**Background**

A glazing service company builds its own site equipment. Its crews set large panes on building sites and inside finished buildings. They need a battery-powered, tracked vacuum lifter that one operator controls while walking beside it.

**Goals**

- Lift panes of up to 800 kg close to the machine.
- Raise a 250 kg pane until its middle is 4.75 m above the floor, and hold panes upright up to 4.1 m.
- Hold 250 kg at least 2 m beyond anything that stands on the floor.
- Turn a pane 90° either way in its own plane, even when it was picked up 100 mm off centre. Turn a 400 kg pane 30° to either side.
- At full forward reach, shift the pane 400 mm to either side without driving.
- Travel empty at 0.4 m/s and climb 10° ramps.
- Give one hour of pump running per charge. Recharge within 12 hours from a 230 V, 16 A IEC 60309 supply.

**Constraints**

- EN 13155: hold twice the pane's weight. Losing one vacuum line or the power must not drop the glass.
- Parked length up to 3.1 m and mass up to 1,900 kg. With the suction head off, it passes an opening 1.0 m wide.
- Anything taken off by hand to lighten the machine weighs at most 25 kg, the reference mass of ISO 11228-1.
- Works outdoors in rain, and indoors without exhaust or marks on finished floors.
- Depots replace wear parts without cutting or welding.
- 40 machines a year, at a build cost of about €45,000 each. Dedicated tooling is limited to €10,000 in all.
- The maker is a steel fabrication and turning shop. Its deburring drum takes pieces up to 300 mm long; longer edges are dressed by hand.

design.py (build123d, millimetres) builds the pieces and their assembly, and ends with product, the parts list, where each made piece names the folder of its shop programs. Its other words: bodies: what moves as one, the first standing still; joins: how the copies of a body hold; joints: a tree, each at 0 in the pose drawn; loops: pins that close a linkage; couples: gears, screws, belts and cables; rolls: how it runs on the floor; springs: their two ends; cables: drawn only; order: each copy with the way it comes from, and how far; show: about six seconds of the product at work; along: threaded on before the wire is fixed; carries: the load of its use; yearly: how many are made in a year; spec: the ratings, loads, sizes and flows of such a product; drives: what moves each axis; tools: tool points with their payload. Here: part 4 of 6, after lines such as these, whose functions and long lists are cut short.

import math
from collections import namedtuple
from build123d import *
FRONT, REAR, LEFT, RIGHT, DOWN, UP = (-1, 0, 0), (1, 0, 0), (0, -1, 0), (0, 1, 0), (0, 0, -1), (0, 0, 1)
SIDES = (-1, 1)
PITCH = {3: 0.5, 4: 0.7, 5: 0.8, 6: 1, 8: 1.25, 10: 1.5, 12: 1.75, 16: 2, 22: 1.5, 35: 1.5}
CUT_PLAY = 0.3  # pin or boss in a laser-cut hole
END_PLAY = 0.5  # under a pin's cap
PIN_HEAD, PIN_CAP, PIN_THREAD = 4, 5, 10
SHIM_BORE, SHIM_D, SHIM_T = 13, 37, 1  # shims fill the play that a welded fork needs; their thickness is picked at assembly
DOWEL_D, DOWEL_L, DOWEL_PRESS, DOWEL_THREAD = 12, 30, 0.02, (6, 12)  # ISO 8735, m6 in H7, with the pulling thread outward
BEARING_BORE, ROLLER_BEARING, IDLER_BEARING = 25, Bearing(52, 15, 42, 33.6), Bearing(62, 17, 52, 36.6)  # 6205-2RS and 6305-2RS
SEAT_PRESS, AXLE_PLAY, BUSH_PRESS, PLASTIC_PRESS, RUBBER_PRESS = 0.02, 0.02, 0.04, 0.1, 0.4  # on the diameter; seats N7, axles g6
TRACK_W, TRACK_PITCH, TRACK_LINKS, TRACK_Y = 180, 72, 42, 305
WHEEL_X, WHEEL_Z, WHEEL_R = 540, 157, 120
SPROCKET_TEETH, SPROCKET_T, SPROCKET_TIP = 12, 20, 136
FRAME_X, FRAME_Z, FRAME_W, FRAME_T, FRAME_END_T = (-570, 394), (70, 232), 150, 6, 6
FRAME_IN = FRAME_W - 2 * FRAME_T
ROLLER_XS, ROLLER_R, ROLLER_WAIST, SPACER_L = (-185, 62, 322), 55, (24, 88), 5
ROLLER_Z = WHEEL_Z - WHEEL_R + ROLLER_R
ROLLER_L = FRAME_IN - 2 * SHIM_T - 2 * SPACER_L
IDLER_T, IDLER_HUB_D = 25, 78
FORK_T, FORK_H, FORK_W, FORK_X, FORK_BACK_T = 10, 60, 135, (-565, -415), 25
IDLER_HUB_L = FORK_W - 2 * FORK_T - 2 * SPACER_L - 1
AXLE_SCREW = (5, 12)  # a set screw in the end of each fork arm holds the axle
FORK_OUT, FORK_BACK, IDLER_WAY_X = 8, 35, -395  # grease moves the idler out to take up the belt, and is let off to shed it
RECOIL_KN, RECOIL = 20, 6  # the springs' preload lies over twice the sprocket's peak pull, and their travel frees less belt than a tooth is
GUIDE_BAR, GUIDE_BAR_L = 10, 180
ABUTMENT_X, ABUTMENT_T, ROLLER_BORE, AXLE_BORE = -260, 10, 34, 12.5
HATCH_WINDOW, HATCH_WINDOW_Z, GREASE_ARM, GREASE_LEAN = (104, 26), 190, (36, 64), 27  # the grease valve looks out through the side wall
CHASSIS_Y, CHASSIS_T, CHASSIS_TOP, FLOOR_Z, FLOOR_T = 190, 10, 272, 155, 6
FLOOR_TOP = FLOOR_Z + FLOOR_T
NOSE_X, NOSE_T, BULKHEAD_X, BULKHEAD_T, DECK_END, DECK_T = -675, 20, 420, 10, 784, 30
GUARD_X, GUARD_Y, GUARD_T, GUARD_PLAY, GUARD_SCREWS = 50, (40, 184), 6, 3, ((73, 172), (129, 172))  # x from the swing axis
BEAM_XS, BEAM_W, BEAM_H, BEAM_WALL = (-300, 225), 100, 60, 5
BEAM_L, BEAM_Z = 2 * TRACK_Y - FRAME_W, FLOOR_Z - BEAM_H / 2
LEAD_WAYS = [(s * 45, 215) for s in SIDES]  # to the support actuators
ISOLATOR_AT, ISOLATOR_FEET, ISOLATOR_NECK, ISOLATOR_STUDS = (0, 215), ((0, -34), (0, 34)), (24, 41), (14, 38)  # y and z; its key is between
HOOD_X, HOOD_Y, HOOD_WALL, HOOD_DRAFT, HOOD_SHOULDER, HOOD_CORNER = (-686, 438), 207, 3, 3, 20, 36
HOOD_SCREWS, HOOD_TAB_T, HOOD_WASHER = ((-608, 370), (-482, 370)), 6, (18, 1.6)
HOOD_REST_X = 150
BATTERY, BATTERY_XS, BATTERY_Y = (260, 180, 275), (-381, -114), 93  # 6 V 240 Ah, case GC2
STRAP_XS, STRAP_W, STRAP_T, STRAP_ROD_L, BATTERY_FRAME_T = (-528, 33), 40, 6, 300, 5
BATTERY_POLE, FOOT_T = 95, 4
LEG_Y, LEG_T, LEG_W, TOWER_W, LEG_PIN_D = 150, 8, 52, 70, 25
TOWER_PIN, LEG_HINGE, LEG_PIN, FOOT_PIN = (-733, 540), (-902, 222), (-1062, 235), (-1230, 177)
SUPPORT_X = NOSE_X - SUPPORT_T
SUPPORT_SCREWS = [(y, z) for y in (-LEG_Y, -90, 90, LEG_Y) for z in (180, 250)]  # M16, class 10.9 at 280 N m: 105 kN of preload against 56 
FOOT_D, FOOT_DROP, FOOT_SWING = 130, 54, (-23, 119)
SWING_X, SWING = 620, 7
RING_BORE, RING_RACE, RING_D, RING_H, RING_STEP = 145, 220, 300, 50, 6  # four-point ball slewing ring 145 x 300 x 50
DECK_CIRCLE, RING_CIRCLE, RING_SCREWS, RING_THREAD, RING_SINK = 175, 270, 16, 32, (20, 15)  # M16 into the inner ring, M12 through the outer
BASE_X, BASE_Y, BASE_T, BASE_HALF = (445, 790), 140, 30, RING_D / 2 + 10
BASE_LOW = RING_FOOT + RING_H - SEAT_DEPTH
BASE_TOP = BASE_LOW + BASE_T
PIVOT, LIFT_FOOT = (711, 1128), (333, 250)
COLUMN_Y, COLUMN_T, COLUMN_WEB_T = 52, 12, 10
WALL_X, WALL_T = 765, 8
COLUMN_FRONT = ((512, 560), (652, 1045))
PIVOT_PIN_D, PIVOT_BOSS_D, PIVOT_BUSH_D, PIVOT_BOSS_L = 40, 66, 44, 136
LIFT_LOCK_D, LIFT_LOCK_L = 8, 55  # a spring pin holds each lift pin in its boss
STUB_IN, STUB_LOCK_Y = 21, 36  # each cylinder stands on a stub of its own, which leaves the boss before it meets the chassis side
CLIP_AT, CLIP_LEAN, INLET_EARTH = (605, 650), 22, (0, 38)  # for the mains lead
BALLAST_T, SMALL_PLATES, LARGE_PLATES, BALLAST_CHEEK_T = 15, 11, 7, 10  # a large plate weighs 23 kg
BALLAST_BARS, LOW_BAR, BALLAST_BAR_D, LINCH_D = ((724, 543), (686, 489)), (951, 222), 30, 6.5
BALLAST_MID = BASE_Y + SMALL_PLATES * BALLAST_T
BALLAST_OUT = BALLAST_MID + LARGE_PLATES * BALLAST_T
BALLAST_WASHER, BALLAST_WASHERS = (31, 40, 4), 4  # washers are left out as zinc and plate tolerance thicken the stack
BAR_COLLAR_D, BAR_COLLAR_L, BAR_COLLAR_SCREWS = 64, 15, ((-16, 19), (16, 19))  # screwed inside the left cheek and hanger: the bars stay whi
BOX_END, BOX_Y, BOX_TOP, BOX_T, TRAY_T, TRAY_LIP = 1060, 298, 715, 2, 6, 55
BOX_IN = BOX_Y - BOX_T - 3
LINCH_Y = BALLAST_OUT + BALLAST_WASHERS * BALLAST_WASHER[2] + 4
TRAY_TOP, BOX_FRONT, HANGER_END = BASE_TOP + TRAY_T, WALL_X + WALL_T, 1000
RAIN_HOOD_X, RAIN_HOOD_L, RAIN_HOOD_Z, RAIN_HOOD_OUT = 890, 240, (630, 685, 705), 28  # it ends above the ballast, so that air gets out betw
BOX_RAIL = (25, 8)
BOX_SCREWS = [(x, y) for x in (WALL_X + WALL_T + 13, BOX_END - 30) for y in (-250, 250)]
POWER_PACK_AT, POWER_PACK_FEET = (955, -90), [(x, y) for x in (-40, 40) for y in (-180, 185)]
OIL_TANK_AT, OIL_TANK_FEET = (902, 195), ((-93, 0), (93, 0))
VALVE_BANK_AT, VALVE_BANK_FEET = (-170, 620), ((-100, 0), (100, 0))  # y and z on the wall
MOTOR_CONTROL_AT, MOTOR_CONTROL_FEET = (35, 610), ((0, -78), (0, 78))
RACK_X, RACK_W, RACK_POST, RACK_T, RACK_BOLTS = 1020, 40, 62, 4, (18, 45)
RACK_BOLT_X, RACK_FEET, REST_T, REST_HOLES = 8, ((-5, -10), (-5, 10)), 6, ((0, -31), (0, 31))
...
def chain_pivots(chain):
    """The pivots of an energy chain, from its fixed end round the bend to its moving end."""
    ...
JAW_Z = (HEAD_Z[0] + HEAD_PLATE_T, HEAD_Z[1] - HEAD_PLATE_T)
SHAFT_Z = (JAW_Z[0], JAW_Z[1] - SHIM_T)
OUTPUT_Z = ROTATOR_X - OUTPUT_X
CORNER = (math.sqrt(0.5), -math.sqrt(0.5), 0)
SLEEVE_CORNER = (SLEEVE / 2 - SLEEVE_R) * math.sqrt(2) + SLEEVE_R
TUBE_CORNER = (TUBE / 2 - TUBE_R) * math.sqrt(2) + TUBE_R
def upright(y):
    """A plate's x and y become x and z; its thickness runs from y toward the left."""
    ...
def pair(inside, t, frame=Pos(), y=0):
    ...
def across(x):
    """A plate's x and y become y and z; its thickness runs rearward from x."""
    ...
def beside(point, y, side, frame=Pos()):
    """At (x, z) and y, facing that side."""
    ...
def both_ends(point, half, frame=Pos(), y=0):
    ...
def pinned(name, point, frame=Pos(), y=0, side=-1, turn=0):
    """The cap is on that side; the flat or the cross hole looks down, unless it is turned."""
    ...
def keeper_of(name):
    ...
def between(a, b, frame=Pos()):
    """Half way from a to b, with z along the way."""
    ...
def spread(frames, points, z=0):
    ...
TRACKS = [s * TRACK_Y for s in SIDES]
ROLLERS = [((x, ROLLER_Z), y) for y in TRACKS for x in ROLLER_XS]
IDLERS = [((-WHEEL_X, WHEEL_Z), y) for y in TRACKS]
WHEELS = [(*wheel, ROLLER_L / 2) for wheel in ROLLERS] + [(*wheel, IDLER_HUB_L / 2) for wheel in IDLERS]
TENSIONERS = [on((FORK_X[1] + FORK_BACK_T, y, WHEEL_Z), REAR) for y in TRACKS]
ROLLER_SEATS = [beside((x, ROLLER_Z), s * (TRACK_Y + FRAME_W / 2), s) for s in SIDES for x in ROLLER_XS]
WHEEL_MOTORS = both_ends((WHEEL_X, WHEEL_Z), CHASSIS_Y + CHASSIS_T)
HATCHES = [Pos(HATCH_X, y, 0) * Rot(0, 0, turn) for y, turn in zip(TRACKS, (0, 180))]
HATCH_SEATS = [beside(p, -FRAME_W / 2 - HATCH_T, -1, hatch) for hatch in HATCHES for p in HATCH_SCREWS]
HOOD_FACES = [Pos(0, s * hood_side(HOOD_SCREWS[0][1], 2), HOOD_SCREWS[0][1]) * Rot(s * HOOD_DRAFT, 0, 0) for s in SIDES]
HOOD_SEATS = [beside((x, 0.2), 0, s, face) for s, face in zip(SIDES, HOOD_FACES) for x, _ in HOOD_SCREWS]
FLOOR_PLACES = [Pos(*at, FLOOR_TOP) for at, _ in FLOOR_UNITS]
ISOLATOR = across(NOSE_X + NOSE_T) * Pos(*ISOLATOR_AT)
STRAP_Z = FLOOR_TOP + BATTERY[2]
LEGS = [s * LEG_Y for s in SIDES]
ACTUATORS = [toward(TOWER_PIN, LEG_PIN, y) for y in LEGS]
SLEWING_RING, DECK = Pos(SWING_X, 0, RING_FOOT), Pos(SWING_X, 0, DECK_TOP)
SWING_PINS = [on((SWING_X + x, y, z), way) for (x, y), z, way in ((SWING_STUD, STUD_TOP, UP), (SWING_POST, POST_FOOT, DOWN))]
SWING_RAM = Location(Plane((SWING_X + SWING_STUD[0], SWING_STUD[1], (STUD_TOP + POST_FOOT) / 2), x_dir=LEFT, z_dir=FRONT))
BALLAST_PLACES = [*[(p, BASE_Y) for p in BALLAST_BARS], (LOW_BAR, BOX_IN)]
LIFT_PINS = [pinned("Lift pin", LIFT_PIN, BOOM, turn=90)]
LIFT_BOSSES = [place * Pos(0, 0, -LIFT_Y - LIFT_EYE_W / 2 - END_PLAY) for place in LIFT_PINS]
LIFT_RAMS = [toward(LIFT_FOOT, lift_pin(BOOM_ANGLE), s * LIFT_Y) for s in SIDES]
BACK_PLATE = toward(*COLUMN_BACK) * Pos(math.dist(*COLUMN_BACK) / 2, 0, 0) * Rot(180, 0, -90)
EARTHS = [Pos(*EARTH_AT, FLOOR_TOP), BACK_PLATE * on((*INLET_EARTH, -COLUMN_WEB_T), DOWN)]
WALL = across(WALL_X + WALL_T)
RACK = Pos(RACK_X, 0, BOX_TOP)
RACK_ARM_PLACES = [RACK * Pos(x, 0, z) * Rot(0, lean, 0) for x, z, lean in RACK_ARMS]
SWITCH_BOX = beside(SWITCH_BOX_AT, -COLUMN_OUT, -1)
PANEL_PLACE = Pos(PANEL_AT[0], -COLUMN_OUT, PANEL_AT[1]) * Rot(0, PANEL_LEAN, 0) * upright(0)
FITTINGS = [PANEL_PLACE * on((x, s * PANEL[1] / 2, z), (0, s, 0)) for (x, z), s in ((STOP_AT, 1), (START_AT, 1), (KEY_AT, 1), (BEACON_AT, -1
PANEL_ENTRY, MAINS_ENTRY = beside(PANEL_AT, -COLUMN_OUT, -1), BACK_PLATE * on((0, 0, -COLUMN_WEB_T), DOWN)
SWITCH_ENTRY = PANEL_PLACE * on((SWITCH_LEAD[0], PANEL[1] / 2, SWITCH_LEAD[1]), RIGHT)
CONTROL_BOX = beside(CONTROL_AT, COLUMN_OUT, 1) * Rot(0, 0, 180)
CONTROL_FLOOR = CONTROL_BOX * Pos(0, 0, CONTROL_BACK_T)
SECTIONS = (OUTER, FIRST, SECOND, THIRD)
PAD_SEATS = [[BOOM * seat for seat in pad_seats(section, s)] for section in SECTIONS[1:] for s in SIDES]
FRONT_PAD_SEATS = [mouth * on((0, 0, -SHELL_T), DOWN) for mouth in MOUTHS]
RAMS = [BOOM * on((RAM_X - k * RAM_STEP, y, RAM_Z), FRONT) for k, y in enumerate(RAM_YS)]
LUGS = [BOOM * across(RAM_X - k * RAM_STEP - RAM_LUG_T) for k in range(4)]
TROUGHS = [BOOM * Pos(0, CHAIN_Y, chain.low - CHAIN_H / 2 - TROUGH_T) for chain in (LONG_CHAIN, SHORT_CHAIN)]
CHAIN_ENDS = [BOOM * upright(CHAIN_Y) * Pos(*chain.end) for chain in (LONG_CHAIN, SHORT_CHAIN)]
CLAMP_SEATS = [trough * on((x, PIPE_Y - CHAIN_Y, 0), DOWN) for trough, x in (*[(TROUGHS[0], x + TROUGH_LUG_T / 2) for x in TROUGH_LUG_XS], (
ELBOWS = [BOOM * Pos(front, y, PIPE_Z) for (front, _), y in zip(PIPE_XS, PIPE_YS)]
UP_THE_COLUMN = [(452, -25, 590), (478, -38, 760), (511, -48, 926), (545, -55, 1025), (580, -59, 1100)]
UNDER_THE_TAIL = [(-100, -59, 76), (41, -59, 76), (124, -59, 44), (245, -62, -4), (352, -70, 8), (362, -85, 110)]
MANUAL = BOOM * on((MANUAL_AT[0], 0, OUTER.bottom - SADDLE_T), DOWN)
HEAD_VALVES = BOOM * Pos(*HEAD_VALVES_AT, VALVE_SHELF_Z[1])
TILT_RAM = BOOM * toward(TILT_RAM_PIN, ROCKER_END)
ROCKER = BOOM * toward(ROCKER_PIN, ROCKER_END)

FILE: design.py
LINKAGE_BOSSES = (TILT_PIN, ROCKER_PIN, CRANK, ROCKER_MID)
SLEW = HEAD * Pos(SLEW_X, 0, 0)
JAW_FACES = [SLEW * on((0, 0, z), (0, 0, s)) for z, s in zip(HEAD_Z, SIDES)]
ROTATOR = HEAD * on((ROTATOR_X, 0, AXIS_Z), FRONT)
OUTPUT = HEAD * on((OUTPUT_X, 0, AXIS_Z), FRONT)
CROSS = HEAD * on((CROSS_X, 0, AXIS_Z), LEFT)
BAR_SLEEVES = [CROSS * Pos(0, 0, -s * BAR_Y) for s in SIDES]
BARS = [HEAD * Pos(BAR_X, s * BAR_Y, AXIS_Z) * Rot(turn, 0, 0) for s, turn in zip(SIDES, (0, 180))]
SLEEVES = [bar * Pos(0, 0, k * CUP_PITCH) for bar in BARS for k in (-1.5, -0.5, 0.5, 1.5)]
CUP_PLATES = [sleeve * on((CUP_PLATE_X - BAR_X, 0, 0), FRONT) for sleeve in SLEEVES]
CUPS = [plate * Pos(0, 0, SPRING_L) for plate in CUP_PLATES]
CUP_SCREW_SEATS = spread([plate * on((0, 0, -CUP_PLATE_T), DOWN) for plate in CUP_PLATES], CUP_STUDS)
STOPS = [(tube, s, reach) for tube, reach in ((BARS[0], BAR_STOP), (BARS[1], BAR_STOP), (CROSS, CROSS_STOP)) for s in SIDES]
LEVER_TURNS = (215, 160, 195, 15, 25, 60, 80, 270)
MANIFOLDS = [HEAD * on((CROSS_X, 0, AXIS_Z + s * TUBE / 2), (0, 0, s)) for s in (1, -1)]

PLACES = {
    # Running gear
    "Track": [beside((0, WHEEL_Z), y, -1) for y in TRACKS],
    "Left frame half": [Pos(0, y, 0) for y in TRACKS],
    "Right frame half": [Pos(0, y, 0) for y in TRACKS],
    "Frame end": [Pos(0, y, 0) * across(FRAME_X[1]) for y in TRACKS],
    "Frame rib": [Pos(0, y, 0) * across(x) for y in TRACKS for x in (ABUTMENT_X, BEAM_XS[1] - BEAM_W / 2)],
    "Fork guide": [on((FORK_X[0], y + s * (FRAME_IN - GUIDE_BAR) / 2, WHEEL_Z + u * ((FORK_H + GUIDE_BAR) / 2 + CUT_PLAY)), REAR) for y in TRACKS for s in SIDES for u in SIDES],
    "Fork arm": [p for y in TRACKS for p in pair(FORK_W / 2 - FORK_T, FORK_T, Pos(0, y, WHEEL_Z))],
    "Fork back": [on((FORK_X[1], y, WHEEL_Z), REAR) for y in TRACKS],
    "Track tensioner": TENSIONERS,
    "Tensioner ram": TENSIONERS,
    "Grease valve": [place * Pos(0, 0, TENSIONER_END) * Rot(0, 0, 90 - s * (90 - GREASE_LEAN)) for s, place in zip(SIDES, TENSIONERS)],
    "Tensioner nut, thread lock": [on((ABUTMENT_X + ABUTMENT_T, y, WHEEL_Z), REAR) for y in TRACKS],
    "Hatch cover": HATCHES,
    "Hatch washer": HATCH_SEATS,
    "Hatch screw": [seat * Pos(0, 0, WASHERS[8][2]) for seat in HATCH_SEATS],
    "Track roller": [beside(p, y, -1) for p, y in ROLLERS],
    "Roller axle": [beside(p, y, -1) for p, y in ROLLERS],
    "Roller distance tube": [beside(p, y + ROLLER_L / 2 - ROLLER_BEARING.w, -1) for p, y in ROLLERS],
    "Roller shim": [beside(p, y + s * (FRAME_IN / 2 - SHIM_T), s) for p, y in ROLLERS for s in SIDES],
    "Roller washer": ROLLER_SEATS,
    "Roller screw": [seat * Pos(0, 0, WASHERS[12][2]) for seat in ROLLER_SEATS],
    "Roller nut, thread lock": [beside((x, ROLLER_Z), s * (TRACK_Y - FRAME_W / 2), -s) for s in SIDES for x in ROLLER_XS],
    "Idler hub": [beside(p, y, -1) for p, y in IDLERS],
    "Idler disc": [beside(p, y + IDLER_T / 2, -1) for p, y in IDLERS],
    "Idler axle": [beside(p, y, -1) for p, y in IDLERS],
    "Axle screw, thread lock": [on((-WHEEL_X - (BEARING_BORE - AXLE_PLAY) / 2 - AXLE_SCREW[1], y + s * (FORK_W - FORK_T) / 2, WHEEL_Z), FRONT) for y in TRACKS for s in SIDES],
    "Idler distance tube": [beside(p, y + IDLER_HUB_L / 2 - IDLER_BEARING.w, -1) for p, y in IDLERS],
    **{f"Roller bearing {part} ring": [end for p, y in ROLLERS for end in both_ends(p, ROLLER_L / 2 - ROLLER_BEARING.w, y=y)] for part in ("outer", "inner")},
    **{f"Idler bearing {part} ring": [end for p, y in IDLERS for end in both_ends(p, IDLER_HUB_L / 2 - IDLER_BEARING.w, y=y)] for part in ("outer", "inner")},
    "Axle spacer": [end for p, y, half in WHEELS for end in both_ends(p, half, y=y)],
    "Wheel motor case": WHEEL_MOTORS,
    "Wheel motor hub": WHEEL_MOTORS,
    "Wheel motor screw": spread([m * Pos(0, 0, -CHASSIS_T) * Rot(180, 0, 0) for m in WHEEL_MOTORS], WHEEL_MOTOR_HOLES),
    "Sprocket": [m * Pos(0, 0, HUB_FACE) for m in WHEEL_MOTORS],
    "Sprocket screw": spread(WHEEL_MOTORS, HUB_HOLES, HUB_FACE + SPROCKET_T),
    # Chassis and what the hood covers
    "Chassis floor": [Pos(0, 0, FLOOR_Z)],
    "Chassis side": pair(CHASSIS_Y, CHASSIS_T),
    "Chassis front": [across(NOSE_X)],
    "Chassis bulkhead": [across(BULKHEAD_X)],
    "Chassis deck": [DECK * Pos(0, 0, -DECK_T)],
    "Ring guard": [DECK * on((0, 0, GUARD_T), DOWN), DECK],
    "Guard screw": spread([DECK], [(x, s * y) for s in SIDES for x, y in GUARD_SCREWS], GUARD_T),
    "Cross beam": [beside((x, BEAM_Z), 0, -1) for x in BEAM_XS],
    "Hood": [Pos()],
    "Hood tab": [face * Pos(0, 0, 0.2) * pair(0, HOOD_TAB_T, y=-s * (HOOD_WALL + HOOD_TAB_T))[s > 0] for s, face in zip(SIDES, HOOD_FACES)],
    "Hood rest": [on((HOOD_REST_X, s * (CHASSIS_Y + CHASSIS_T + GUIDE_BAR / 2), CHASSIS_TOP - GUIDE_BAR / 2), REAR) for s in SIDES],
    "Hood washer": HOOD_SEATS,
    "Hood screw": [seat * Pos(0, 0, HOOD_WASHER[1]) for seat in HOOD_SEATS],
    "Battery": [Pos(x, s * BATTERY_Y, FLOOR_TOP) for s in SIDES for x in BATTERY_XS],
    "Battery frame": [Pos(0, 0, FLOOR_TOP)],
    "Battery strap": [Pos(0, 0, STRAP_Z)],
    "Strap rod, thread lock": [Pos(x, 0, FLOOR_Z + STRAP_ROD_L) for x in STRAP_XS],
    "Strap nut": [Pos(x, 0, STRAP_Z + STRAP_T) for x in STRAP_XS],
    "Contactor and fuse": FLOOR_PLACES[:1],
    "Battery isolator": [ISOLATOR],
    "Isolator key": [ISOLATOR * on((0, 0, -ISOLATOR_NECK[1]), DOWN)],
    "Isolator screw, thread lock": spread([ISOLATOR], ISOLATOR_FEET, FOOT_T),
    "Charger": FLOOR_PLACES[1:2],
    "Vacuum pump": FLOOR_PLACES[2:4],
    "Vacuum tank": FLOOR_PLACES[4:],
    "Floor screw, thread lock": spread([Pos()], FLOOR_HOLES, FLOOR_TOP + FOOT_T),
    "Earth terminal": EARTHS,
    # Front supports
    "Support back": [across(SUPPORT_X)],
    "Support screw, thread lock": [on((SUPPORT_X, y, z), FRONT) for y, z in SUPPORT_SCREWS],
    "Support tower": [p for y in LEGS for p in pair(TOWER_W / 2 - LEG_T, LEG_T, y=y)],
    "Leg plate": [p for y in LEGS for p in pair(LEG_W / 2 - LEG_T, LEG_T, y=y)],
    "Leg boss": [beside(p, y, -1) for y in LEGS for p in (LEG_HINGE, FOOT_PIN)],
    "Leg bush": [beside(p, y, -1) for y in LEGS for p in (LEG_HINGE, FOOT_PIN)],
    "Foot lug": [p for y in LEGS for p in pair(TOWER_W / 2 - LEG_T, LEG_T, Pos(FOOT_PIN[0], y, FOOT_PIN[1]))],
    "Foot disc": [Pos(FOOT_PIN[0], y, FOOT_PIN[1] - FOOT_DROP - LEG_T) for y in LEGS],
    "Support actuator drive": ACTUATORS,
    "Support actuator tube": ACTUATORS,
    "Support actuator cap": ACTUATORS,
    "Support actuator rod": [a * Pos(LEG_LENGTHS[1], 0, 0) for a in ACTUATORS],
    "Support pin": [pinned("Support pin", p, y=s * LEG_Y, side=s * way, turn=turn) for p, way, turn in ((LEG_HINGE, 1, 0), (TOWER_PIN, -1, 180), (FOOT_PIN, -1, 0)) for s in SIDES],
    "Leg pin": [pinned("Leg pin", LEG_PIN, y=s * LEG_Y, side=-s) for s in SIDES],
    # Column
    "Slewing ring inner": [SLEWING_RING],
    "Slewing ring outer": [SLEWING_RING],
    "Deck screw": spread([DECK * on((0, 0, -DECK_T), DOWN)], DECK_HOLES),
    "Column screw": spread([SLEWING_RING * on((0, 0, RING_STEP + RING_SINK[1]), DOWN)], RING_HOLES),
    "Swing stud": SWING_PINS[:1],
    "Swing post": SWING_PINS[1:],
    "Swing pin cap": SWING_PINS,
    "Swing pin screw, thread lock": [place * Pos(0, 0, PIN_CAP) for place in SWING_PINS],
    "Swing barrel": [SWING_RAM],
    "Swing rod": [SWING_RAM * Pos(SWING_LENGTHS[1], 0, 0)],
    "Column base": [Pos(SWING_X, 0, BASE_LOW)],
    "Left column side": pair(COLUMN_Y, COLUMN_T)[:1],
    "Right column side": pair(COLUMN_Y, COLUMN_T)[1:],
    "Base edge trim": [Pos(SWING_X, 0, BASE_TOP)],
    "Cable clip": [Pos(CLIP_AT[0], -COLUMN_Y, CLIP_AT[1]) * Rot(0, CLIP_LEAN, 0) * on((0, 0, 0), RIGHT)],
    "Column front": [toward(*COLUMN_FRONT) * Pos(0, 0, -COLUMN_WEB_T)],
    "Column back": [BACK_PLATE * Pos(0, 0, -COLUMN_WEB_T)],
    "Pivot boss": [beside(PIVOT, 0, -1)],
    "Pivot bush": both_ends(PIVOT, PIVOT_BOSS_L / 2),
    "Lift boss": LIFT_BOSSES,
    "Ballast cheek": pair(BASE_Y - BALLAST_CHEEK_T, BALLAST_CHEEK_T),
    "Ballast bar": [beside(p, 0, -1) for p in (*BALLAST_BARS, LOW_BAR)],
    "Small ballast plate": [p for k in range(SMALL_PLATES) for p in pair(BASE_Y + k * BALLAST_T, BALLAST_T)],
    "Large ballast plate": [p for k in range(LARGE_PLATES) for p in pair(BALLAST_MID + k * BALLAST_T, BALLAST_T)],
    "Ballast hanger": pair(BOX_IN - BALLAST_CHEEK_T, BALLAST_CHEEK_T),
    "Ballast washer": [end for p, _ in BALLAST_PLACES for k in range(BALLAST_WASHERS) for end in both_ends(p, BALLAST_OUT + k * BALLAST_WASHER[2])],
    "Linch pin": [beside(p, s * LINCH_Y, -1) for p, _ in BALLAST_PLACES for s in SIDES],
    "Bar collar": [beside(p, BALLAST_CHEEK_T + BAR_COLLAR_L - y, -1) for p, y in BALLAST_PLACES],
    "Collar screw, thread lock": spread([beside(p, -y, -1) for p, y in BALLAST_PLACES], BAR_COLLAR_SCREWS),
    "Lift barrel": LIFT_RAMS,
    "Lift rod": [ram * Pos(LIFT_LENGTHS[1], 0, 0) for ram in LIFT_RAMS],
    "Lift rod guard": [ram * Pos(LIFT_LENGTHS[1], 0, 0) for ram in LIFT_RAMS],
    "Lift pin": LIFT_PINS,
    "Lift pin lock": [place * on((0, -LIFT_LOCK_L / 2, 0), RIGHT) for place in LIFT_BOSSES],
    "Stub boss": [beside(LIFT_FOOT, 0, -1)],
    "Lift stub": [beside(LIFT_FOOT, s * STUB_IN, -s) for s in SIDES],
    "Stub lock": [Pos(LIFT_FOOT[0], s * STUB_LOCK_Y, LIFT_FOOT[1] - LIFT_LOCK_L / 2) for s in SIDES],
    "Pivot pin": [pinned("Pivot pin", (0, 0), BOOM)],
    # Rear box
    "Box wall": [across(WALL_X)],
    "Wall edge trim": [WALL],
    "Box tray": [Pos()],
    "Box rail": [Pos(WALL_X + WALL_T, 0, BOX_TOP - BOX_T - BOX_RAIL[1])],
    "Box cover": [Pos()],
    "Rain hood": [Pos(RAIN_HOOD_X, 0, 0) * Rot(0, 0, turn) for turn in (180, 0)],
    "Box screw": spread([Pos()], BOX_SCREWS, BOX_TOP),
    "Power pack": [Pos(*POWER_PACK_AT, TRAY_TOP)],
    "Oil tank": [Pos(*OIL_TANK_AT, TRAY_TOP)],
    "Tray screw, thread lock": spread([Pos()], moved(POWER_PACK_FEET, POWER_PACK_AT) + moved(OIL_TANK_FEET, OIL_TANK_AT), TRAY_TOP + FOOT_T),
    "Valve bank": spread([WALL], [VALVE_BANK_AT]),
    "Motor controller": spread([WALL], [MOTOR_CONTROL_AT]),
    "Wall screw, thread lock": spread([WALL], moved(VALVE_BANK_FEET, VALVE_BANK_AT) + moved(MOTOR_CONTROL_FEET, MOTOR_CONTROL_AT), FOOT_T),
    "Rack post": [RACK],
    "Rack foot screw": spread([RACK], RACK_FEET, RACK_POST),
    "Rack cheek": pair(RACK_W / 2, RACK_T, RACK),
    "Rack screw": [p for z in RACK_BOLTS for p in both_ends((RACK_BOLT_X, z), RACK_W / 2 + RACK_T, RACK)],
    "Rack arm": RACK_ARM_PLACES,
    "Rack rest": [arm * Pos(0, 0, RACK_ARM_L) for arm in RACK_ARM_PLACES],
    "Rest screw": spread(RACK_ARM_PLACES, REST_HOLES, RACK_ARM_L + REST_T),
    # Controls
    "Switch box": [SWITCH_BOX],
    "Mains inlet": [BACK_PLATE],
    "Mains inlet collar": [BACK_PLATE * on((0, -20, 55), tuple(Vector(0, -50, 24).normalized()))],
    "Fitting screw": spread([SWITCH_BOX], SWITCH_BOX_FEET, FOOT_T) + spread([BACK_PLATE], INLET_FEET, FOOT_T),
    "Panel housing": [PANEL_PLACE],
    "Panel gasket": [PANEL_PLACE],
    "Panel entry seal": [PANEL_ENTRY],
    "Mains entry seal": [MAINS_ENTRY],
    "Lead grommet": [SWITCH_ENTRY],
    "Panel standoff": spread([PANEL_PLACE], PANEL_SCREWS),
    "Panel lid": [PANEL_PLACE * Pos(0, 0, PANEL[2])],
    "Panel screw": spread([PANEL_PLACE], PANEL_SCREWS, PANEL[2] + PANEL_WALL),
    "Lid screw, thread lock": spread([PANEL_PLACE], LID_SCREWS, PANEL[2] + PANEL_WALL),
    "Emergency stop button": FITTINGS[:1],
    "Start button": FITTINGS[1:2],
    "Key switch": FITTINGS[2:3],
    "Beacon": FITTINGS[3:4],
    "Tether socket": FITTINGS[4:],
    "Panel nut": [f * on((0, 0, -PANEL_WALL), DOWN) for f in FITTINGS],
    "Contact block": FITTINGS[:3],
    "Control back": [CONTROL_BOX],
    "Control back screw, thread lock": spread([CONTROL_FLOOR], CONTROL_MOUNTS),
    "Radio controller": spread([CONTROL_FLOOR], [RECEIVER_AT]),
    "Controller screw": spread([CONTROL_FLOOR], moved(RECEIVER_FEET, RECEIVER_AT), FOOT_T),
    "Board standoff": spread([CONTROL_FLOOR], moved(BOARD_HOLES, BOARD_AT)),
    "Vacuum board": spread([CONTROL_FLOOR], [BOARD_AT], BOARD_LIFT),
    "Board screw": spread([CONTROL_FLOOR], moved(BOARD_HOLES, BOARD_AT), BOARD_LIFT + BOARD[2]),
    "Loom entry seal": [CONTROL_FLOOR * Pos(LOOM_X, 0)],
    "Control gasket": [CONTROL_FLOOR],
    "Aerial grommet": [CONTROL_FLOOR],
    "Control standoff": spread([CONTROL_FLOOR], CONTROL_COVER_SCREWS),
    "Control cover": [CONTROL_FLOOR],
    "Control cover screw": spread([CONTROL_FLOOR], CONTROL_COVER_SCREWS, CONTROL[2]),
    # Boom
    **{f"{name} {hand} shell": [BOOM] for name in ("Outer", "First", "Second") for hand in ("left", "right")},
    "Third lower shell": [BOOM],
    "Third upper shell": [BOOM],
    **{f"{name} collar": pair(section.half, COLLAR_T, BOOM) for name, section in zip(("Outer", "First", "Second"), SECTIONS)},
    **{f"{name} band": [BOOM] for name in ("Outer", "First", "Second")},
    **{f"{name} lug foot": [BOOM * Pos(section.front, 0, section.top)] for name, section in zip(("Outer", "First", "Second"), SECTIONS)},
    **{f"{name} lug": [lug] for name, lug in zip(("Outer", "First", "Second", "Third"), LUGS)},
    "Guide screw": [p for section, inner in zip(SECTIONS, SECTIONS[1:]) for at in section.screws for p in both_ends(at, inner.half + GUIDE_PLAY, BOOM)],
    "Guide nut": [p for section in SECTIONS for at in section.screws for p in both_ends(at, section.half + COLLAR_T, BOOM)],
    "Grease nipple": both_ends(COLLAR_NIPPLE, FIRST.half + COLLAR_T, BOOM),
    "Side wear pad": [seat * Pos(0, 0, shim) for seats in PAD_SEATS for seat, shim in zip(seats, (0, SHIM_T, SHIM_T))],
    "Bottom wear pad": [seats[-1] * Pos(0, 0, SHIM_T) for seats in PAD_SEATS],
    "Rear pad shim": [seat for seats in PAD_SEATS for seat in seats[1:]],
    "Front pad shim": FRONT_PAD_SEATS,
    "Front wear pad": [seat * Pos(0, 0, SHIM_T) for seat in FRONT_PAD_SEATS],
    "Pad pin": spread([seats[-1] for seats in PAD_SEATS], [(x, 0) for x in PAD_SPIGOT_XS]),
    "Roof doubler": [BOOM * Pos(0, 0, OUTER.top)],
    "Hose guide": [BOOM * across(-HOSE_GUIDE_T / 2)],
    "Boom cheek": pair(OUTER.half, CHEEK_T, BOOM),
    "Cheek ring": both_ends((0, 0), CHEEK_OUT, BOOM),
    "Boom saddle": [BOOM * Pos(0, 0, OUTER.bottom - SADDLE_T)],
    "Tail tab": [BOOM * Pos(OUTER.rear - 4, 0, OUTER.top)],
    "Manual tube": [MANUAL],
    "Manual tube screw": spread([MANUAL], MANUAL_FEET, FOOT_T),
    "Telescope barrel": RAMS,
    "Telescope rod": RAMS,
    "Rod head, thread lock": RAMS,
    "Barrel washer": [ram * Pos(0, 0, RAM_LUG_T) for ram in RAMS],
    "Barrel nut": [ram * Pos(0, 0, RAM_LUG_T + RAM_WASHER[2]) for ram in RAMS],
    "Rod nut, thread lock": [ram * Pos(0, 0, RAM_STEP + RAM_LUG_T) for ram in RAMS],
    "Trough lug": [BOOM * across(x) for x in TROUGH_LUG_XS],
    "Hose bush": [BOOM * on((x + TROUGH_LUG_T, TUBES_Y, HOSE_WAY_Z), REAR) for x in TROUGH_LUG_XS]
    + [on((x, y, z), way) for x, way in ((NOSE_X + NOSE_T, REAR), (SUPPORT_X, FRONT)) for y, z in LEAD_WAYS],
    "Long trough": TROUGHS[:1],
    "Short trough": TROUGHS[1:],
    "Chain arm": [BOOM * on((CHAIN_ARM_END - CHAIN_ARM_L, CHAIN_Y, ARM_Z), REAR)],
    "Long energy chain": [BOOM * upright(CHAIN_Y)],
    "Short energy chain": [BOOM * upright(CHAIN_Y)],
    "Long chain pin": [end for p in chain_pivots(LONG_CHAIN)[1:] for end in both_ends((p.X, p.Y), CHAIN_W / 2, BOOM, CHAIN_Y)],
    "Short chain pin": [end for p in chain_pivots(SHORT_CHAIN)[1:] for end in both_ends((p.X, p.Y), CHAIN_W / 2, BOOM, CHAIN_Y)],
    "Chain screw, thread lock": [p for place, chain in zip(TROUGHS, (LONG_CHAIN, SHORT_CHAIN)) for p in spread([place], moved(CHAIN_FEET, (chain.start, 0)), TROUGH_T + CHAIN_FOOT_T)],
    "Long chain end": CHAIN_ENDS[:1],
    "Short chain end": CHAIN_ENDS[1:],
    "Chain end screw, thread lock": spread(CHAIN_ENDS, CHAIN_END_SCREWS, CHAIN_W / 2),
    "Clamp seat": CLAMP_SEATS[:2],
    "Arm clamp seat": CLAMP_SEATS[2:],
    "Pipe clamp": [seat * Pos(0, 0, CLAMP_SEAT[2]) for seat in CLAMP_SEATS],
    "Pipe clamp bolt, thread lock": [seat * Pos(0, 0, CLAMP_SEAT[2] + PIPE_CLAMP[2] + CLAMP_COVER_T) for seat in CLAMP_SEATS],
    **{f"{name} boom pipe": [elbow * on((ELBOW_STOP, 0, 0), REAR)] for name, elbow in zip(("Outer", "Inner"), ELBOWS)},

    "Arm pipe": [BOOM * on((front - PIPE_SOCKET, y, ARM_PIPE_Z), REAR) for (front, _), y in zip(ARM_PIPE_XS, PIPE_YS)],
    "Pipe union": [BOOM * on((rear, y, z), REAR) * Rot(0, 0, 90) for xs, z in ((PIPE_XS, PIPE_Z), (ARM_PIPE_XS, ARM_PIPE_Z)) for (_, rear), y in zip(xs, PIPE_YS)],
    "Hose tail": [BOOM * on((front, y, ARM_PIPE_Z), FRONT) * Rot(0, 0, 90) for (front, _), y in zip(ARM_PIPE_XS, PIPE_YS)],
    "Pipe elbow": ELBOWS,
    "Hose elbow": ELBOWS,
    "Cable tie": [BOOM * on((x, PIPE_YS[1] + (TIE_LOOP[1] - PIPE_D) / 2, PIPE_Z + (TIE_LOOP[0] - PIPE_D) / 2), REAR) * Rot(0, 0, -90) for x in TIE_XS],
    "Bundle tie": [between(*UP_THE_COLUMN[1:3]), between(*UP_THE_COLUMN[2:4]), between(*UNDER_THE_TAIL[2:4], BOOM)],
    # Nose and tilt linkage
    "Nose packer": pair(THIRD.half, PACKER_T, BOOM),
    "Nose bridge": [BOOM * Pos(0, 0, z) for z in (THIRD.bottom - BRIDGE_T, THIRD.top)],
    "Nose plate": pair(NOSE_IN, NOSE_PLATE_T, BOOM),
    "Valve shelf": [BOOM],
    "Head valve block": [HEAD_VALVES],
    "Valve block screw, thread lock": spread([HEAD_VALVES * on((0, 0, -VALVE_SHELF_T), DOWN)], HEAD_VALVES_FEET),
    "Linkage boss": [beside(p, 0, -1, BOOM) for p in LINKAGE_BOSSES],
    "Linkage bush": [end for p in LINKAGE_BOSSES for end in both_ends(p, NOSE_OUT, BOOM)],
    "Linkage pin": [pinned("Linkage pin", p, BOOM) for p in (*LINKAGE_BOSSES, ROCKER_END)],
    "Tilt cylinder pin": [pinned("Tilt cylinder pin", TILT_RAM_PIN, BOOM)],
    "Rocker plate": pair(FORK_IN, FORK_PLATE_T, ROCKER),
    "Rocker tie": [beside((ROCKER_TIE, 0), 0, -1, ROCKER)],
    "Link plate": pair(LINK_Y, LINK_T, BOOM * toward(CRANK, ROCKER_MID)),
    "Tilt barrel": [TILT_RAM],
    "Tilt rod": [TILT_RAM * Pos(TILT_LENGTHS[1], 0, 0)],
    # Head
    "Carrier cheek": pair(FORK_IN, FORK_PLATE_T, HEAD),
    "Carrier front": [HEAD * across(CARRIER_X - HEAD_PLATE_T)],
    "Slew jaw": [SLEW * Pos(0, 0, z) for z in (HEAD_Z[0], JAW_Z[1])],
    "Slew actuator housing": [SLEW],
    "Slew actuator shaft": [SLEW],
    "Slew shim": [SLEW * Pos(0, 0, SHAFT_Z[1])],
    "Slew screw": spread(JAW_FACES, SLEW_HOLES),
    "Slew dowel": spread(JAW_FACES, SLEW_DOWELS, -DOWEL_L),
    "Hitch back": [HEAD * across(HITCH_X - HEAD_PLATE_T)],
    "Hitch lug": pair(HITCH_Y, HITCH_T, HEAD),
    "Hitch screw": [HEAD * on((HITCH_X - HEAD_PLATE_T, y, z), FRONT) for y, z in HITCH_SCREWS],
    "Hitch pin": [pinned("Hitch pin", p, HEAD) for p in HITCH_PINS],
    "Hitch bolt": [end for p in HITCH_BOLTS for end in both_ends(p, HITCH_OUT, HEAD)],
    "Hitch shim": [end for p in HITCH_BOLTS for end in both_ends(p, HITCH_Y + HITCH_T, HEAD)],
    "Rotator side": pair(HITCH_IN, HITCH_SIDE_T, HEAD),
    "Rotator ring": [ROTATOR * Pos(0, 0, -ROTATOR_RING_T)],
    "Rotator case": [ROTATOR],
    "Rotator output": [ROTATOR],
    "Rotator screw": spread([ROTATOR], ROTATOR_HOLES, ROTATOR_FLANGE_T),
    "Head inclinometer": [beside(SENSOR_AT, -HITCH_OUT, -1, HEAD)],
    # Cup frame
    "Neck flange": [OUTPUT],
    "Neck bolt": spread([OUTPUT], OUTPUT_HOLES, NECK_FLANGE_T),
    "Neck dowel": spread([OUTPUT], OUTPUT_DOWELS, END_PLAY - OUTPUT_FLANGE_T),
    "Neck tube": [OUTPUT * Pos(0, 0, NECK_FLANGE_T)],
    "Frame disc": [OUTPUT * Pos(0, 0, NECK_FLANGE_T + NECK_L)],
    "Cross tube": [CROSS],
    "Bar sleeve": BAR_SLEEVES,
    "Sleeve shim": [sleeve * on((0, s * TUBE / 2, 0), (0, s, 0)) for sleeve in BAR_SLEEVES for s in SIDES],
    "Bar bolt, thread lock": [sleeve * on((0, -SLEEVE / 2, 0), LEFT) for sleeve in BAR_SLEEVES],
    "Bar nut": [sleeve * on((0, SLEEVE / 2, 0), RIGHT) for sleeve in BAR_SLEEVES],
    "Cup bar": BARS,
    "Sleeve stop screw, thread lock": [tube * on((0, -TUBE / 2, s * reach), LEFT) for tube, s, reach in STOPS],
    "Sleeve stop nut": [tube * on((0, TUBE_WALL - TUBE / 2, s * reach), RIGHT) for tube, s, reach in STOPS],
    "Tube plug": [tube * on((0, 0, s * length / 2), (0, 0, s)) for tube, length in ((BARS[0], BAR_L), (BARS[1], BAR_L), (CROSS, CROSS_L)) for s in SIDES],
    "Cup sleeve": SLEEVES,
    "Clamp boss": [sleeve * on((0, 0, 0), CORNER) * Pos(0, 0, SLEEVE_CORNER) for sleeve in SLEEVES],
    "Clamp lever": [sleeve * on((0, 0, 0), CORNER) * Pos(0, 0, TUBE_CORNER) * Rot(0, 0, turn) for sleeve, turn in zip(SLEEVES, LEVER_TURNS)],
    "Cup plate": [plate * Pos(0, 0, -CUP_PLATE_T) for plate in CUP_PLATES],
    "Cup stem": CUP_PLATES,
    "Cup spring": spread(CUP_PLATES, CUP_STUDS),
    "Vacuum manifold": MANIFOLDS,
    "Manifold screw, thread lock": spread(MANIFOLDS, MANIFOLD_FEET, FOOT_T),
    # What floats
    "Vacuum cup": CUPS,
    "Cup washer": CUP_SCREW_SEATS,
    "Cup screw, thread lock": [seat * Pos(0, 0, WASHERS[8][2]) for seat in CUP_SCREW_SEATS],
}

# Each pin takes a cap, a screw, and a keeper or lock, in this order.
LARGE_PINS, SMALL_PINS = ("Pivot pin", "Lift pin"), ("Support pin", "Leg pin", "Linkage pin", "Tilt cylinder pin", "Hitch pin")
PLACES["Large pin cap"] = [p for name in LARGE_PINS for p in PLACES[name]]
PLACES["Small pin cap"] = [p for name in SMALL_PINS for p in PLACES[name]]
PLACES["Pin screw, thread lock"] = [p * Pos(0, 0, PIN_CAP) for p in PLACES["Large pin cap"] + PLACES["Small pin cap"]]
PLACES["Pivot keeper"] = keeper_of("Pivot pin")
PLACES["Pin keeper"] = [p for name in SMALL_PINS for p in keeper_of(name)]


def copies(name, shape):
    return [place * shape for place in PLACES[name]]


# ======== The product


def every(*names):
    return [f"{name}-{k + 1}" for name in names for k in range(len(PLACES[name]))]


def share(k, count, *names):
    """The k-th of so many equal runs of each piece's copies."""
    return [copy for name in names for copy in every(name)[k * len(PLACES[name]) // count : (k + 1) * len(PLACES[name]) // count]]


def only(name, *numbers):
    return [f"{name}-{k}" for k in numbers]


def at(frame, x=0, y=0, z=0):
    return [round(v, 3) for v in (frame * Pos(x, y, z)).position]


def heading(frame, way=UP):
    return [round(v, 6) for v in (frame * Pos(way)).position - frame.position]


def capped(pin_copy):
    """A pin with its cap, its screw, and what keeps it from turning."""
    k = every(*LARGE_PINS, *SMALL_PINS).index(pin_copy)
    return [pin_copy, every("Large pin cap", "Small pin cap")[k], every("Pin screw, thread lock")[k], every("Pivot keeper", "Lift pin lock", "Pin keeper")[k]]


def made(material, finish, *names, like=None):
    return {name: {"folder": (like or name).lower().replace(" ", "_"), "material": material, "finish": finish} for name in names}


def standard(size, finish, *names):
    return {name: {"bought": size, "finish": finish} for name in names}


def unit(what, finish, kg, threads=(), material="mild steel S235"):
    return {"bought": what, "finish": finish, "material": material, "grams": round(kg * 1000, 1), "threads": list(threads)}


def thread(d, start, way, length, male=False):
    return {"male": male, "d": d, "pitch": PITCH[d], "from": list(start), "to": [p + w * length for p, w in zip(start, way)]}


def tapped(d, points, z, way, depth):
    return [thread(d, (x, y, z), way, depth) for x, y in points]


def spacer(d, length, stud, kg):
    return unit(f"hexagon standoff M{d} x {length:g}, male and female", ZINC, kg, [thread(d, (0, 0, 0), DOWN, stud, True), thread(d, (0, 0, length), DOWN, 2 * d)])


STEEL, MILD, PIN_STEEL, STAINLESS = "structural steel S355", "mild steel S235", "alloy steel 42CrMo4", "stainless steel 304"
GREEN, BLACK, ZINC = "#12a836 paint", "#1b1c1f paint", "zinc steel"
WHEEL_MOTOR = "hydraulic wheel motor 80 cm3 with planetary gearbox 5:1 and spring brake 1500 N m, 210 bar"
RING_UNIT = "four-point ball slewing bearing 145 x 300 x 50, sealed, bolt circles 175 and 270, tilting moment 35 kN m"
SWING_UNIT = "hydraulic cylinder 40/20 x 52, 180 bar, with spherical eyes, holding valves and stroke encoder"
LIFT_UNIT = "hydraulic cylinder 55/35 x 380, 250 bar, 325 for short times, with PTFE-lined eyes, counterbalance valve, pressure sensor and stroke encoder"
TELESCOPE_UNIT = "hydraulic cylinder 45/25 x 700, 250 bar, fed through its rod, with holding valve, sequence valves and stroke encoder"
TILT_UNIT = "hydraulic cylinder 80/30 x 317, 250 bar, with PTFE-lined eyes, holding valve and stroke encoder"
SLEW_UNIT = "hydraulic rack and pinion rotary actuator 2600 N m, 210 bar, with taper bearings, holding valve and encoder; its four locating holes left undersize for reaming"
ROTATOR_UNIT = "hydraulic rotator 1200 N m, 210 bar: orbital motor 20 cm3, spring brake, planetary gearbox 25:1, slewing bearing and encoder"
SUPPORT_UNIT = "electric linear actuator 24 V 250 W 15 kN, static 50 kN, stroke 153, with built-in driver, brake, potentiometer and load cell"
TENSIONER_UNIT = f"grease cylinder, stroke {FORK_OUT + FORK_BACK}, with recoil disc springs preloaded to {RECOIL_KN} kN, 2.2 kN/mm, {RECOIL} mm to their stop"
DOWEL_UNIT = "pull dowel ISO 8735 12 m6 x 30 with thread M6"
LIMITER = (
    f"two-channel load limiter: load chart, slings over {CIRCUIT_LOAD} kg, on wet glass {WET_LOAD} kg at most and slings over {WET_CIRCUIT_LOAD} kg, head elevation {ELEVATION_LIMIT} deg, cups ahead of x = {REAR_LIMIT}, side moment {SIDE_MOMENT_LIMIT} N m, "
    f"creep speed {CREEP_SPEED} m/s and slope {SLOPE_LIMIT} deg when loaded, run out or raised over {TRAVEL_BOOM} deg, else slope {RAMP_LIMIT} deg, "
    f"supports set empty and stopped at {FOOT_PRELOAD} N a foot"
)
INLET_UNIT, ISOLATOR_UNIT = "angled inlet IEC 60309 230 V 16 A", "battery isolator switch 24 V 250 A with removable key"
LONG_CHAIN_UNIT, SHORT_CHAIN_UNIT = [f"energy chain 34 x 50, pitch 46, radius {chain.radius}" for chain in (LONG_CHAIN, SHORT_CHAIN)]
FITTING_THREAD = [thread(22, (0, 0, 0), DOWN, 18, True)]

PIECES = {
    **made(STEEL, GREEN, "Chassis floor", "Chassis side", "Chassis front", "Chassis bulkhead", "Chassis deck", "Swing stud", "Cross beam", "Battery frame", "Hood tab", "Hood rest", "Left frame half", "Right frame half", "Frame end", "Frame rib", "Fork guide"),
    **made(STEEL, GREEN, "Column base", "Swing post", "Left column side", "Right column side", "Column front", "Column back", "Pivot boss", "Lift boss", "Stub boss", "Ballast cheek", "Ballast hanger", "Box wall"),
    **made(STEEL, GREEN, "Outer left shell", "Outer right shell", "Outer collar", "Outer band", "Outer lug foot", "Boom cheek", "Cheek ring", "Boom saddle", "Tail tab", "Outer lug", "Trough lug", "Roof doubler"),
    **made(MILD, GREEN, "Hose guide", "Clamp seat"),
    **made(MILD, BLACK, "Arm clamp seat", like="Clamp seat"),
    **made(MILD, GREEN, "Pivot keeper", like="Pin keeper"),
    **made(MILD, BLACK, "Pin keeper"),
    **made(MILD, GREEN, "Hatch cover", "Box tray", "Box rail", "Box cover", "Rain hood", "Long trough"),
    **made(STEEL, BLACK, "Fork arm", "Fork back", "Idler hub", "Idler disc", "Support back", "Support tower", "Leg plate", "Leg boss", "Foot lug", "Foot disc"),
    **made(STEEL, BLACK, "First left shell", "First right shell", "Second left shell", "Second right shell", "Third lower shell", "Third upper shell", "First collar", "Second collar", "First lug", "Second lug", "Third lug"),
    **made(STEEL, BLACK, "First band", "Second band", "First lug foot", "Second lug foot"),
    **made(STEEL, BLACK, "Nose packer", "Nose bridge", "Nose plate", "Linkage boss", "Rocker plate", "Rocker tie", "Link plate", "Carrier cheek", "Carrier front", "Slew jaw", "Hitch back", "Hitch lug", "Rotator side", "Rotator ring"),
    **made(STEEL, BLACK, "Neck flange", "Neck tube", "Frame disc", "Cross tube", "Bar sleeve", "Cup bar", "Cup sleeve", "Clamp boss", "Cup plate", "Cup stem"),
    **made(MILD, BLACK, "Ring guard", "Battery strap", "Rack post", "Rack cheek", "Rack arm", "Rack rest", "Panel housing", "Panel lid", "Control back", "Control cover", "Short trough", "Chain arm", "Valve shelf"),
    **made(MILD, ZINC, "Small ballast plate", "Large ballast plate", "Large pin cap", "Small pin cap", "Axle spacer", "Outer boom pipe", "Inner boom pipe", "Arm pipe"),
    **made(MILD, "steel", "Roller distance tube", "Idler distance tube"),
    **made(MILD, ZINC, "Swing pin cap", like="Small pin cap"),
    **made(STEEL, ZINC, "Ballast bar"),
    **made(PIN_STEEL, ZINC, *LARGE_PINS, *SMALL_PINS, "Lift stub"),  # from quenched and tempered bar
    **made("steel C45", ZINC, "Roller axle", "Idler axle"),
    **made("steel C45", BLACK, "Track roller"),
    **made("wear steel 450 HB", BLACK, "Sprocket"),
    **made("ASA", "#12a836 plastic", "Hood"),
    **made("acetal (POM)", "black plastic", "Bottom wear pad", "Side wear pad", "Front wear pad", "Pad pin"),
    **made(STAINLESS, STAINLESS, "Cup spring", "Rear pad shim", "Front pad shim", "Slew shim"),
    **made("FR4", "green", "Vacuum board"),
    **standard("ISO4762 M16x55 10.9", ZINC, "Deck screw"),
    **standard("ISO4762 M12x45 10.9", ZINC, "Column screw"),
    **standard("ISO4762 M16x35 10.9", ZINC, "Support screw, thread lock"),
    **standard("ISO4762 M12x30", ZINC, "Hitch screw", "Slew screw"),
    **standard("ISO4762 M12x170", ZINC, "Roller screw"),
    **standard("ISO4762 M10x35", ZINC, "Sprocket screw"),
    **standard("ISO4762 M10x25", ZINC, "Wheel motor screw", "Rotator screw"),
    **standard("ISO4762 M10x20", ZINC, "Hitch bolt"),
    **standard("ISO4017 M10x25", ZINC, "Neck bolt", "Guard screw"),
    **standard("ISO4017 M12x80", ZINC, "Bar bolt, thread lock"),
    **standard("ISO4017 M8x35", ZINC, "Pipe clamp bolt, thread lock"),
    **standard("ISO7380 M10x20", "blackened steel", "Pin screw, thread lock"),
    **standard("ISO4017 M10x20", ZINC, "Swing pin screw, thread lock"),
    **standard("ISO4762 M8x80", ZINC, "Cup screw, thread lock"),
    **standard("ISO7380 M8x12", ZINC, "Rack screw", "Hatch screw", "Sleeve stop screw, thread lock"),
    **standard("ISO4762 M6x70", ZINC, "Rack foot screw"),
    **standard("ISO4762 M6x12", ZINC, "Control back screw, thread lock", "Valve block screw, thread lock", "Isolator screw, thread lock"),
    **standard("ISO4762 M6x10", ZINC, "Floor screw, thread lock", "Tray screw, thread lock", "Wall screw, thread lock", "Fitting screw", "Manual tube screw", "Rest screw", "Panel screw", "Control cover screw"),
    **standard("ISO4762 M4x8", ZINC, "Controller screw", "Manifold screw, thread lock"),
    **standard("ISO10642 M4x8", ZINC, "Chain screw, thread lock"),
    **standard("ISO7380 M6x10", "blackened steel", "Box screw"),
    **standard("ISO7380 M5x8", ZINC, "Chain end screw, thread lock"),
    **standard("ISO7380 M4x6", ZINC, "Lid screw, thread lock"),
    **standard("ISO7380 M6x12", "blackened steel", "Hood screw"),
    **standard("ISO4762 M3x6", ZINC, "Board screw"),
    **standard("ISO10642 M6x20", ZINC, "Collar screw, thread lock"),
    **standard("ISO4026 M5x12", "blackened steel", "Axle screw, thread lock"),
    **standard("ROD M6x300", ZINC, "Strap rod, thread lock"),
    **standard("ISO7040 M6", ZINC, "Strap nut"),
    **standard("ISO4032 M8", ZINC, "Sleeve stop nut"),
    **standard("ISO4032 M12", ZINC, "Roller nut, thread lock"),
    **standard("ISO4032 M16", ZINC, "Tensioner nut, thread lock", "Rod nut, thread lock"),
    **standard("ISO4035 M16", ZINC, "Guide nut"),
    **standard("DIN1587 M12", ZINC, "Bar nut"),
    **standard("ISO7089 M8", ZINC, "Hatch washer", "Cup washer"),
    **standard("ISO7089 M12", ZINC, "Roller washer"),
    **standard("BEARING 6205", "steel", "Roller bearing inner ring", "Roller bearing outer ring"),
    **{f"Idler bearing {part} ring": unit("ball bearing 6305-2RS, 25 x 62 x 17", "steel", kg, material="bearing steel 100Cr6") for part, kg in (("inner", 0.07), ("outer", 0.16))},
    "Track": unit("rubber track belt 180 x 72 x 42, non-marking, with steel cords and inserts", "#d8d6d2 rubber", 30, material="rubber"),
    "Track tensioner": unit(TENSIONER_UNIT, BLACK, 2.8, [thread(16, (0, 0, TENSIONER_L), UP, TENSIONER_END - TENSIONER_L, True), thread(8, (0, 0, TENSIONER_END), DOWN, 12)]),
    "Tensioner ram": unit(TENSIONER_UNIT, "chrome", 0.55, [thread(16, (0, 0, 0), DOWN, 14, True)], "steel C45"),
    "Grease valve": unit("angled track grease valve M8, with nipple and let-off screw", ZINC, 0.1, [thread(8, (0, 0, 0), DOWN, 9, True)]),
    "Grease nipple": unit("grease nipple DIN 71412 A, M6", ZINC, 0.004, [thread(6, (0, 0, 0), DOWN, 6, True)]),
    **{f"{name} dowel": unit(DOWEL_UNIT, "steel", 0.024, [thread(DOWEL_THREAD[0], (0, 0, DOWEL_L), DOWN, DOWEL_THREAD[1])], "bearing steel 100Cr6") for name in ("Slew", "Neck")},
    **{name: unit("spring pin ISO 8752 8 x 55", "blackened steel", 0.013, material="spring steel") for name in ("Lift pin lock", "Stub lock")},
    "Ballast washer": unit("spacer washer 31 x 40 x 4", ZINC, 0.016),
    **{f"{name} shim": unit("shim washer 13 x 37, sold from 0.2 to 2 thick", ZINC, 0.007) for name in ("Roller", "Hitch", "Sleeve")},
    "Wheel motor case": unit(WHEEL_MOTOR, BLACK, 12, tapped(10, WHEEL_MOTOR_HOLES, 0, UP, 18)),
    "Wheel motor hub": unit(WHEEL_MOTOR, BLACK, 10, tapped(10, HUB_HOLES, HUB_FACE, DOWN, 16)),
    "Battery": unit("lead traction battery 6 V 240 Ah, case GC2", "dark grey plastic", 32, material="PP"),
    "Contactor and fuse": unit("main contactor 24 V 200 A with fuse 200 A, two fuses 40 A ahead of it and one of 30 A behind it", "black plastic", 1.1, material="PA6-GF30"),
    "Battery isolator": unit(ISOLATOR_UNIT, "black plastic", 0.16, material="PA6-GF30"),
    "Isolator key": unit(ISOLATOR_UNIT, "#c81e1e plastic", 0.012, material="PA6-GF30"),
    "Charger": unit("battery charger 230 V to 24 V 30 A, with mains fuse and thermal cut-out", "aluminium", 3, material="aluminium 6063-T6"),
    "Vacuum pump": unit("diaphragm vacuum pump 24 V 70 W with filter, non-return valve and cut-out switch", "aluminium", 2.2, material="aluminium A380"),
    "Vacuum tank": unit("vacuum reserve tank 2 l", "#2a5db0 paint", 2.2),
    "Leg bush": unit("PTFE-lined wrapped bronze bush 25 x 28 x 50", "phosphor bronze", 0.055, material="phosphor bronze"),
    "Pivot bush": unit("PTFE-lined wrapped bronze bush 40 x 44 x 40", "phosphor bronze", 0.09, material="phosphor bronze"),
    "Linkage bush": unit("PTFE-lined wrapped bronze bush 30 x 34 x 30", "phosphor bronze", 0.05, material="phosphor bronze"),
    "Support actuator drive": unit(SUPPORT_UNIT, "#2c2e36 paint", 4, material="aluminium A380"),
    "Support actuator tube": unit(SUPPORT_UNIT, "aluminium", 0.7, material="aluminium 6063-T6"),
    "Support actuator cap": unit(SUPPORT_UNIT, "#2c2e36 paint", 0.12, material="aluminium A380"),
    "Support actuator rod": unit(SUPPORT_UNIT, "chrome", 1.4, material=STAINLESS),
    "Slewing ring inner": unit(RING_UNIT, BLACK, 7, tapped(16, DECK_HOLES, 0, UP, RING_THREAD), PIN_STEEL),
    "Slewing ring outer": unit(RING_UNIT, BLACK, 9.5, material=PIN_STEEL),
    "Swing barrel": unit(SWING_UNIT, BLACK, 1.8),
    "Swing rod": unit(SWING_UNIT, "chrome", 0.95, material="steel C45"),
    "Linch pin": unit("linch pin 6 with spring catch and ring", ZINC, 0.017),
    "Bar collar": unit("slit clamp collar 30 x 64 x 15 with its screw and two tapped holes in its face", ZINC, 0.28, tapped(6, BAR_COLLAR_SCREWS, 0, UP, BAR_COLLAR_L)),
    "Lift barrel": unit(LIFT_UNIT, BLACK, 6),
    "Lift rod": unit(LIFT_UNIT, "chrome", 6.5, material="steel C45"),
    "Lift rod guard": unit(LIFT_UNIT, "black plastic", 0.04, material="HDPE"),
    "Power pack": unit("hydraulic power pack: motor 24 V 3 kW with internal gear pump 3 cm3, 315 bar, and gear pump 6.3 cm3, unloaded at 60 bar", BLACK, 22),
    "Oil tank": unit("hydraulic oil tank 8 l with return filter and breather, filled", "aluminium", 10, material="aluminium 5052-H32"),
    "Valve bank": unit("proportional hydraulic valve bank, 5 sections, 24 V, 315 bar, with relief valve and a pressure limit in each section", "steel", 11),
    "Motor controller": unit("pump motor controller 24 V 200 A, CAN", "aluminium", 1.5, material="aluminium A380"),
    "Switch box": unit("switch box with two toggle switches 24 V", "#9a9da3 plastic", 0.3, material="PC"),
    "Mains inlet": unit(INLET_UNIT, "#e4e6e6 plastic", 0.15, material="PA6"),
    "Mains inlet collar": unit(INLET_UNIT, "#1c5fc4 plastic", 0.05, material="PA6"),
    "Emergency stop button": unit("emergency stop button 22 mm, two channels, 24 V", "#e03a1e plastic", 0.06, FITTING_THREAD, "PA6"),
    "Start button": unit("push button 22 mm 24 V", "#19b59a plastic", 0.03, FITTING_THREAD, "PA6"),
    "Key switch": unit("key switch 22 mm 24 V", "#c81e1e plastic", 0.05, FITTING_THREAD, "PA6"),
    "Beacon": unit("amber LED beacon with buzzer 24 V 3 W, with its own back-up battery; it warns when its feed drops", "#ffa010 plastic", 0.15, FITTING_THREAD, "PC"),
    "Tether socket": unit("panel socket 22 mm for the hand set's cable, 24 V, with screw cap", "chrome", 0.04, FITTING_THREAD, "brass"),
    "Contact block": unit("clip-on holder with two contact blocks for a 22 mm fitting", "dark grey plastic", 0.035, material="PA6"),
    "Panel nut": unit("panel nut M22 x 1.5", ZINC, 0.008, [thread(22, (0, 0, 0), UP, 5)]),
    "Radio controller": unit(f"radio receiver and machine controller 24 V with valve drivers, stop relay, tilt sensor, outside aerial and {LIMITER}", "black plastic", 0.6, material="PA6-GF30"),
    "Board standoff": spacer(3, BOARD_LIFT, 5, 0.002),
    "Panel standoff": spacer(6, PANEL[2], 10, 0.08),
    "Control standoff": spacer(6, CONTROL[2] - CONTROL_COVER_T, CONTROL_BACK_T, 0.045),
    "Hood washer": unit("large washer ISO 7093, size 6", "blackened steel", 0.003),
    "Hose bush": unit("EPDM cable bush 24 for a 28 mm hole", "black rubber", 0.003, material="rubber"),
    "Lead grommet": unit("EPDM grommet 6 for a 10 mm hole", "black rubber", 0.0004, material="rubber"),
    "Aerial grommet": unit("EPDM slide-in grommet 8 for a 16 mm slot", "black rubber", 0.005, material="rubber"),
    **{f"{way} edge trim": unit(f"EPDM edge trim, cut to the {way.lower()} opening", "black rubber", 0.015, material="rubber") for way in ("Base", "Wall")},
    "Loom entry seal": unit("EPDM membrane cable entry plate IP65 for a 32 x 94 opening", "black rubber", 0.022, material="rubber"),
    **{f"{name} entry seal": unit("EPDM membrane grommet IP65 for two leads and a 28 mm hole", "black rubber", 0.005, material="rubber") for name in ("Panel", "Mains")},
    **{f"{name} gasket": unit("self-adhesive EPDM foam strip 5 x 3", "black foam", 0.002, material="foam") for name in ("Control", "Panel")},
    "Cable clip": unit("screw-in cable clip M6 for 8 mm", "black plastic", 0.003, [thread(6, (0, 0, 0), DOWN, 8, True)], "PA6"),
    "Earth terminal": unit("earth screw M6 with toothed washer and ring lug", ZINC, 0.008, [thread(6, (0, 0, 0), DOWN, 6, True)]),
    "Guide screw": unit("thrust screw M16 x 40 with polyamide tip", "blackened steel", 0.045, [thread(16, (0, 0, 0), UP, GUIDE_SCREW_L, True)]),
    "Manual tube": unit("document tube with screw cap", "black plastic", 0.3, material="HDPE"),
    "Telescope barrel": unit(TELESCOPE_UNIT, BLACK, 7.3, [thread(35, (0, 0, 0), UP, RAM_NOSE_L, True)]),
    "Telescope rod": unit(TELESCOPE_UNIT, "chrome", 3, [thread(22, (0, 0, RAM_HEAD_Z), UP, RAM_ROD_END[1], True)], "steel C45"),
    "Rod head, thread lock": unit("ported rod head M22 x 1.5 with ball stud M16, 250 bar", ZINC, 0.4, [thread(22, (0, 0, RAM_HEAD_Z), UP, RAM_ROD_END[1] + 3), thread(16, (0, 0, RAM_STEP), UP, RAM_STUD_L, True)], "steel C45"),
    "Barrel washer": unit("tab washer MB7, DIN 5406", ZINC, 0.01),
    "Barrel nut": unit("slotted lock nut KM7, M35 x 1.5", ZINC, 0.06, [thread(35, (0, 0, 0), UP, RAM_NUT[1])]),
    "Long energy chain": unit(LONG_CHAIN_UNIT, "#2e2f33 plastic", 1.6, material="PA6-GF30"),
    "Long chain pin": unit(LONG_CHAIN_UNIT, "#f2d21a plastic", 0.0006, material="PA6"),
    "Short energy chain": unit(SHORT_CHAIN_UNIT, "#2e2f33 plastic", 0.9, material="PA6-GF30"),
    "Short chain pin": unit(SHORT_CHAIN_UNIT, "#f2d21a plastic", 0.0006, material="PA6"),
    **{f"{name} chain end": unit(what, BLACK, 0.16, tapped(5, CHAIN_END_SCREWS, CHAIN_END[0] / 2, DOWN, 4.5)) for name, what in (("Long", LONG_CHAIN_UNIT), ("Short", SHORT_CHAIN_UNIT))},
    "Pipe clamp": unit("twin pipe clamp DIN 3015-3 size 2, lined for 12 mm, with cover plate", "black plastic", 0.055, material="PP"),
    "Pipe union": unit("straight pipe union 12 L with cutting ring and hose end", ZINC, 0.1),
    "Hose tail": unit("hose end with male cone 12 L, nut and cutting ring", ZINC, 0.07),
    "Pipe elbow": unit("elbow pipe union 12 L with cutting rings", ZINC, 0.1),
    "Hose elbow": unit("swept hose end 90 degrees with standpipe 12", ZINC, 0.06),
    "Cable tie": unit("cable tie 4.8 x 200", "black plastic", 0.0013, material="PA6"),
    "Bundle tie": unit("cable tie 4.8 x 200", "black plastic", 0.0013, material="PA6"),
    "Head valve block": unit("hydraulic selector valve block 24 V, CAN, for telescope, tilt, slew and rotation", "aluminium", 5, tapped(6, HEAD_VALVES_FEET, 0, UP, 14), "aluminium 6061-T6"),
    "Tilt barrel": unit(TILT_UNIT, BLACK, 9),
    "Tilt rod": unit(TILT_UNIT, "chrome", 4.8, material="steel C45"),
    "Slew actuator housing": unit(SLEW_UNIT, BLACK, 12, [thread(12, (HITCH_X - SLEW_X, y, z), REAR, 24) for y, z in HITCH_SCREWS]),
    "Slew actuator shaft": unit(SLEW_UNIT, BLACK, 6, tapped(12, SLEW_HOLES, SHAFT_Z[0], UP, 20) + tapped(12, SLEW_HOLES, SHAFT_Z[1], DOWN, 20)),
    "Rotator case": unit(ROTATOR_UNIT, BLACK, 11),
    "Rotator output": unit(ROTATOR_UNIT, BLACK, 4, tapped(10, OUTPUT_HOLES, OUTPUT_Z, DOWN, OUTPUT_FLANGE_T)),
    "Head inclinometer": unit("inclinometer 24 V, CAN, M10 stud", "black plastic", 0.08, [thread(10, (0, 0, 0), DOWN, HITCH_SIDE_T, True)], "aluminium 6061-T6"),
    "Clamp lever": unit("adjustable clamp lever M10 x 32", BLACK, 0.12, [thread(10, (0, 0, 0), UP, 32, True)]),
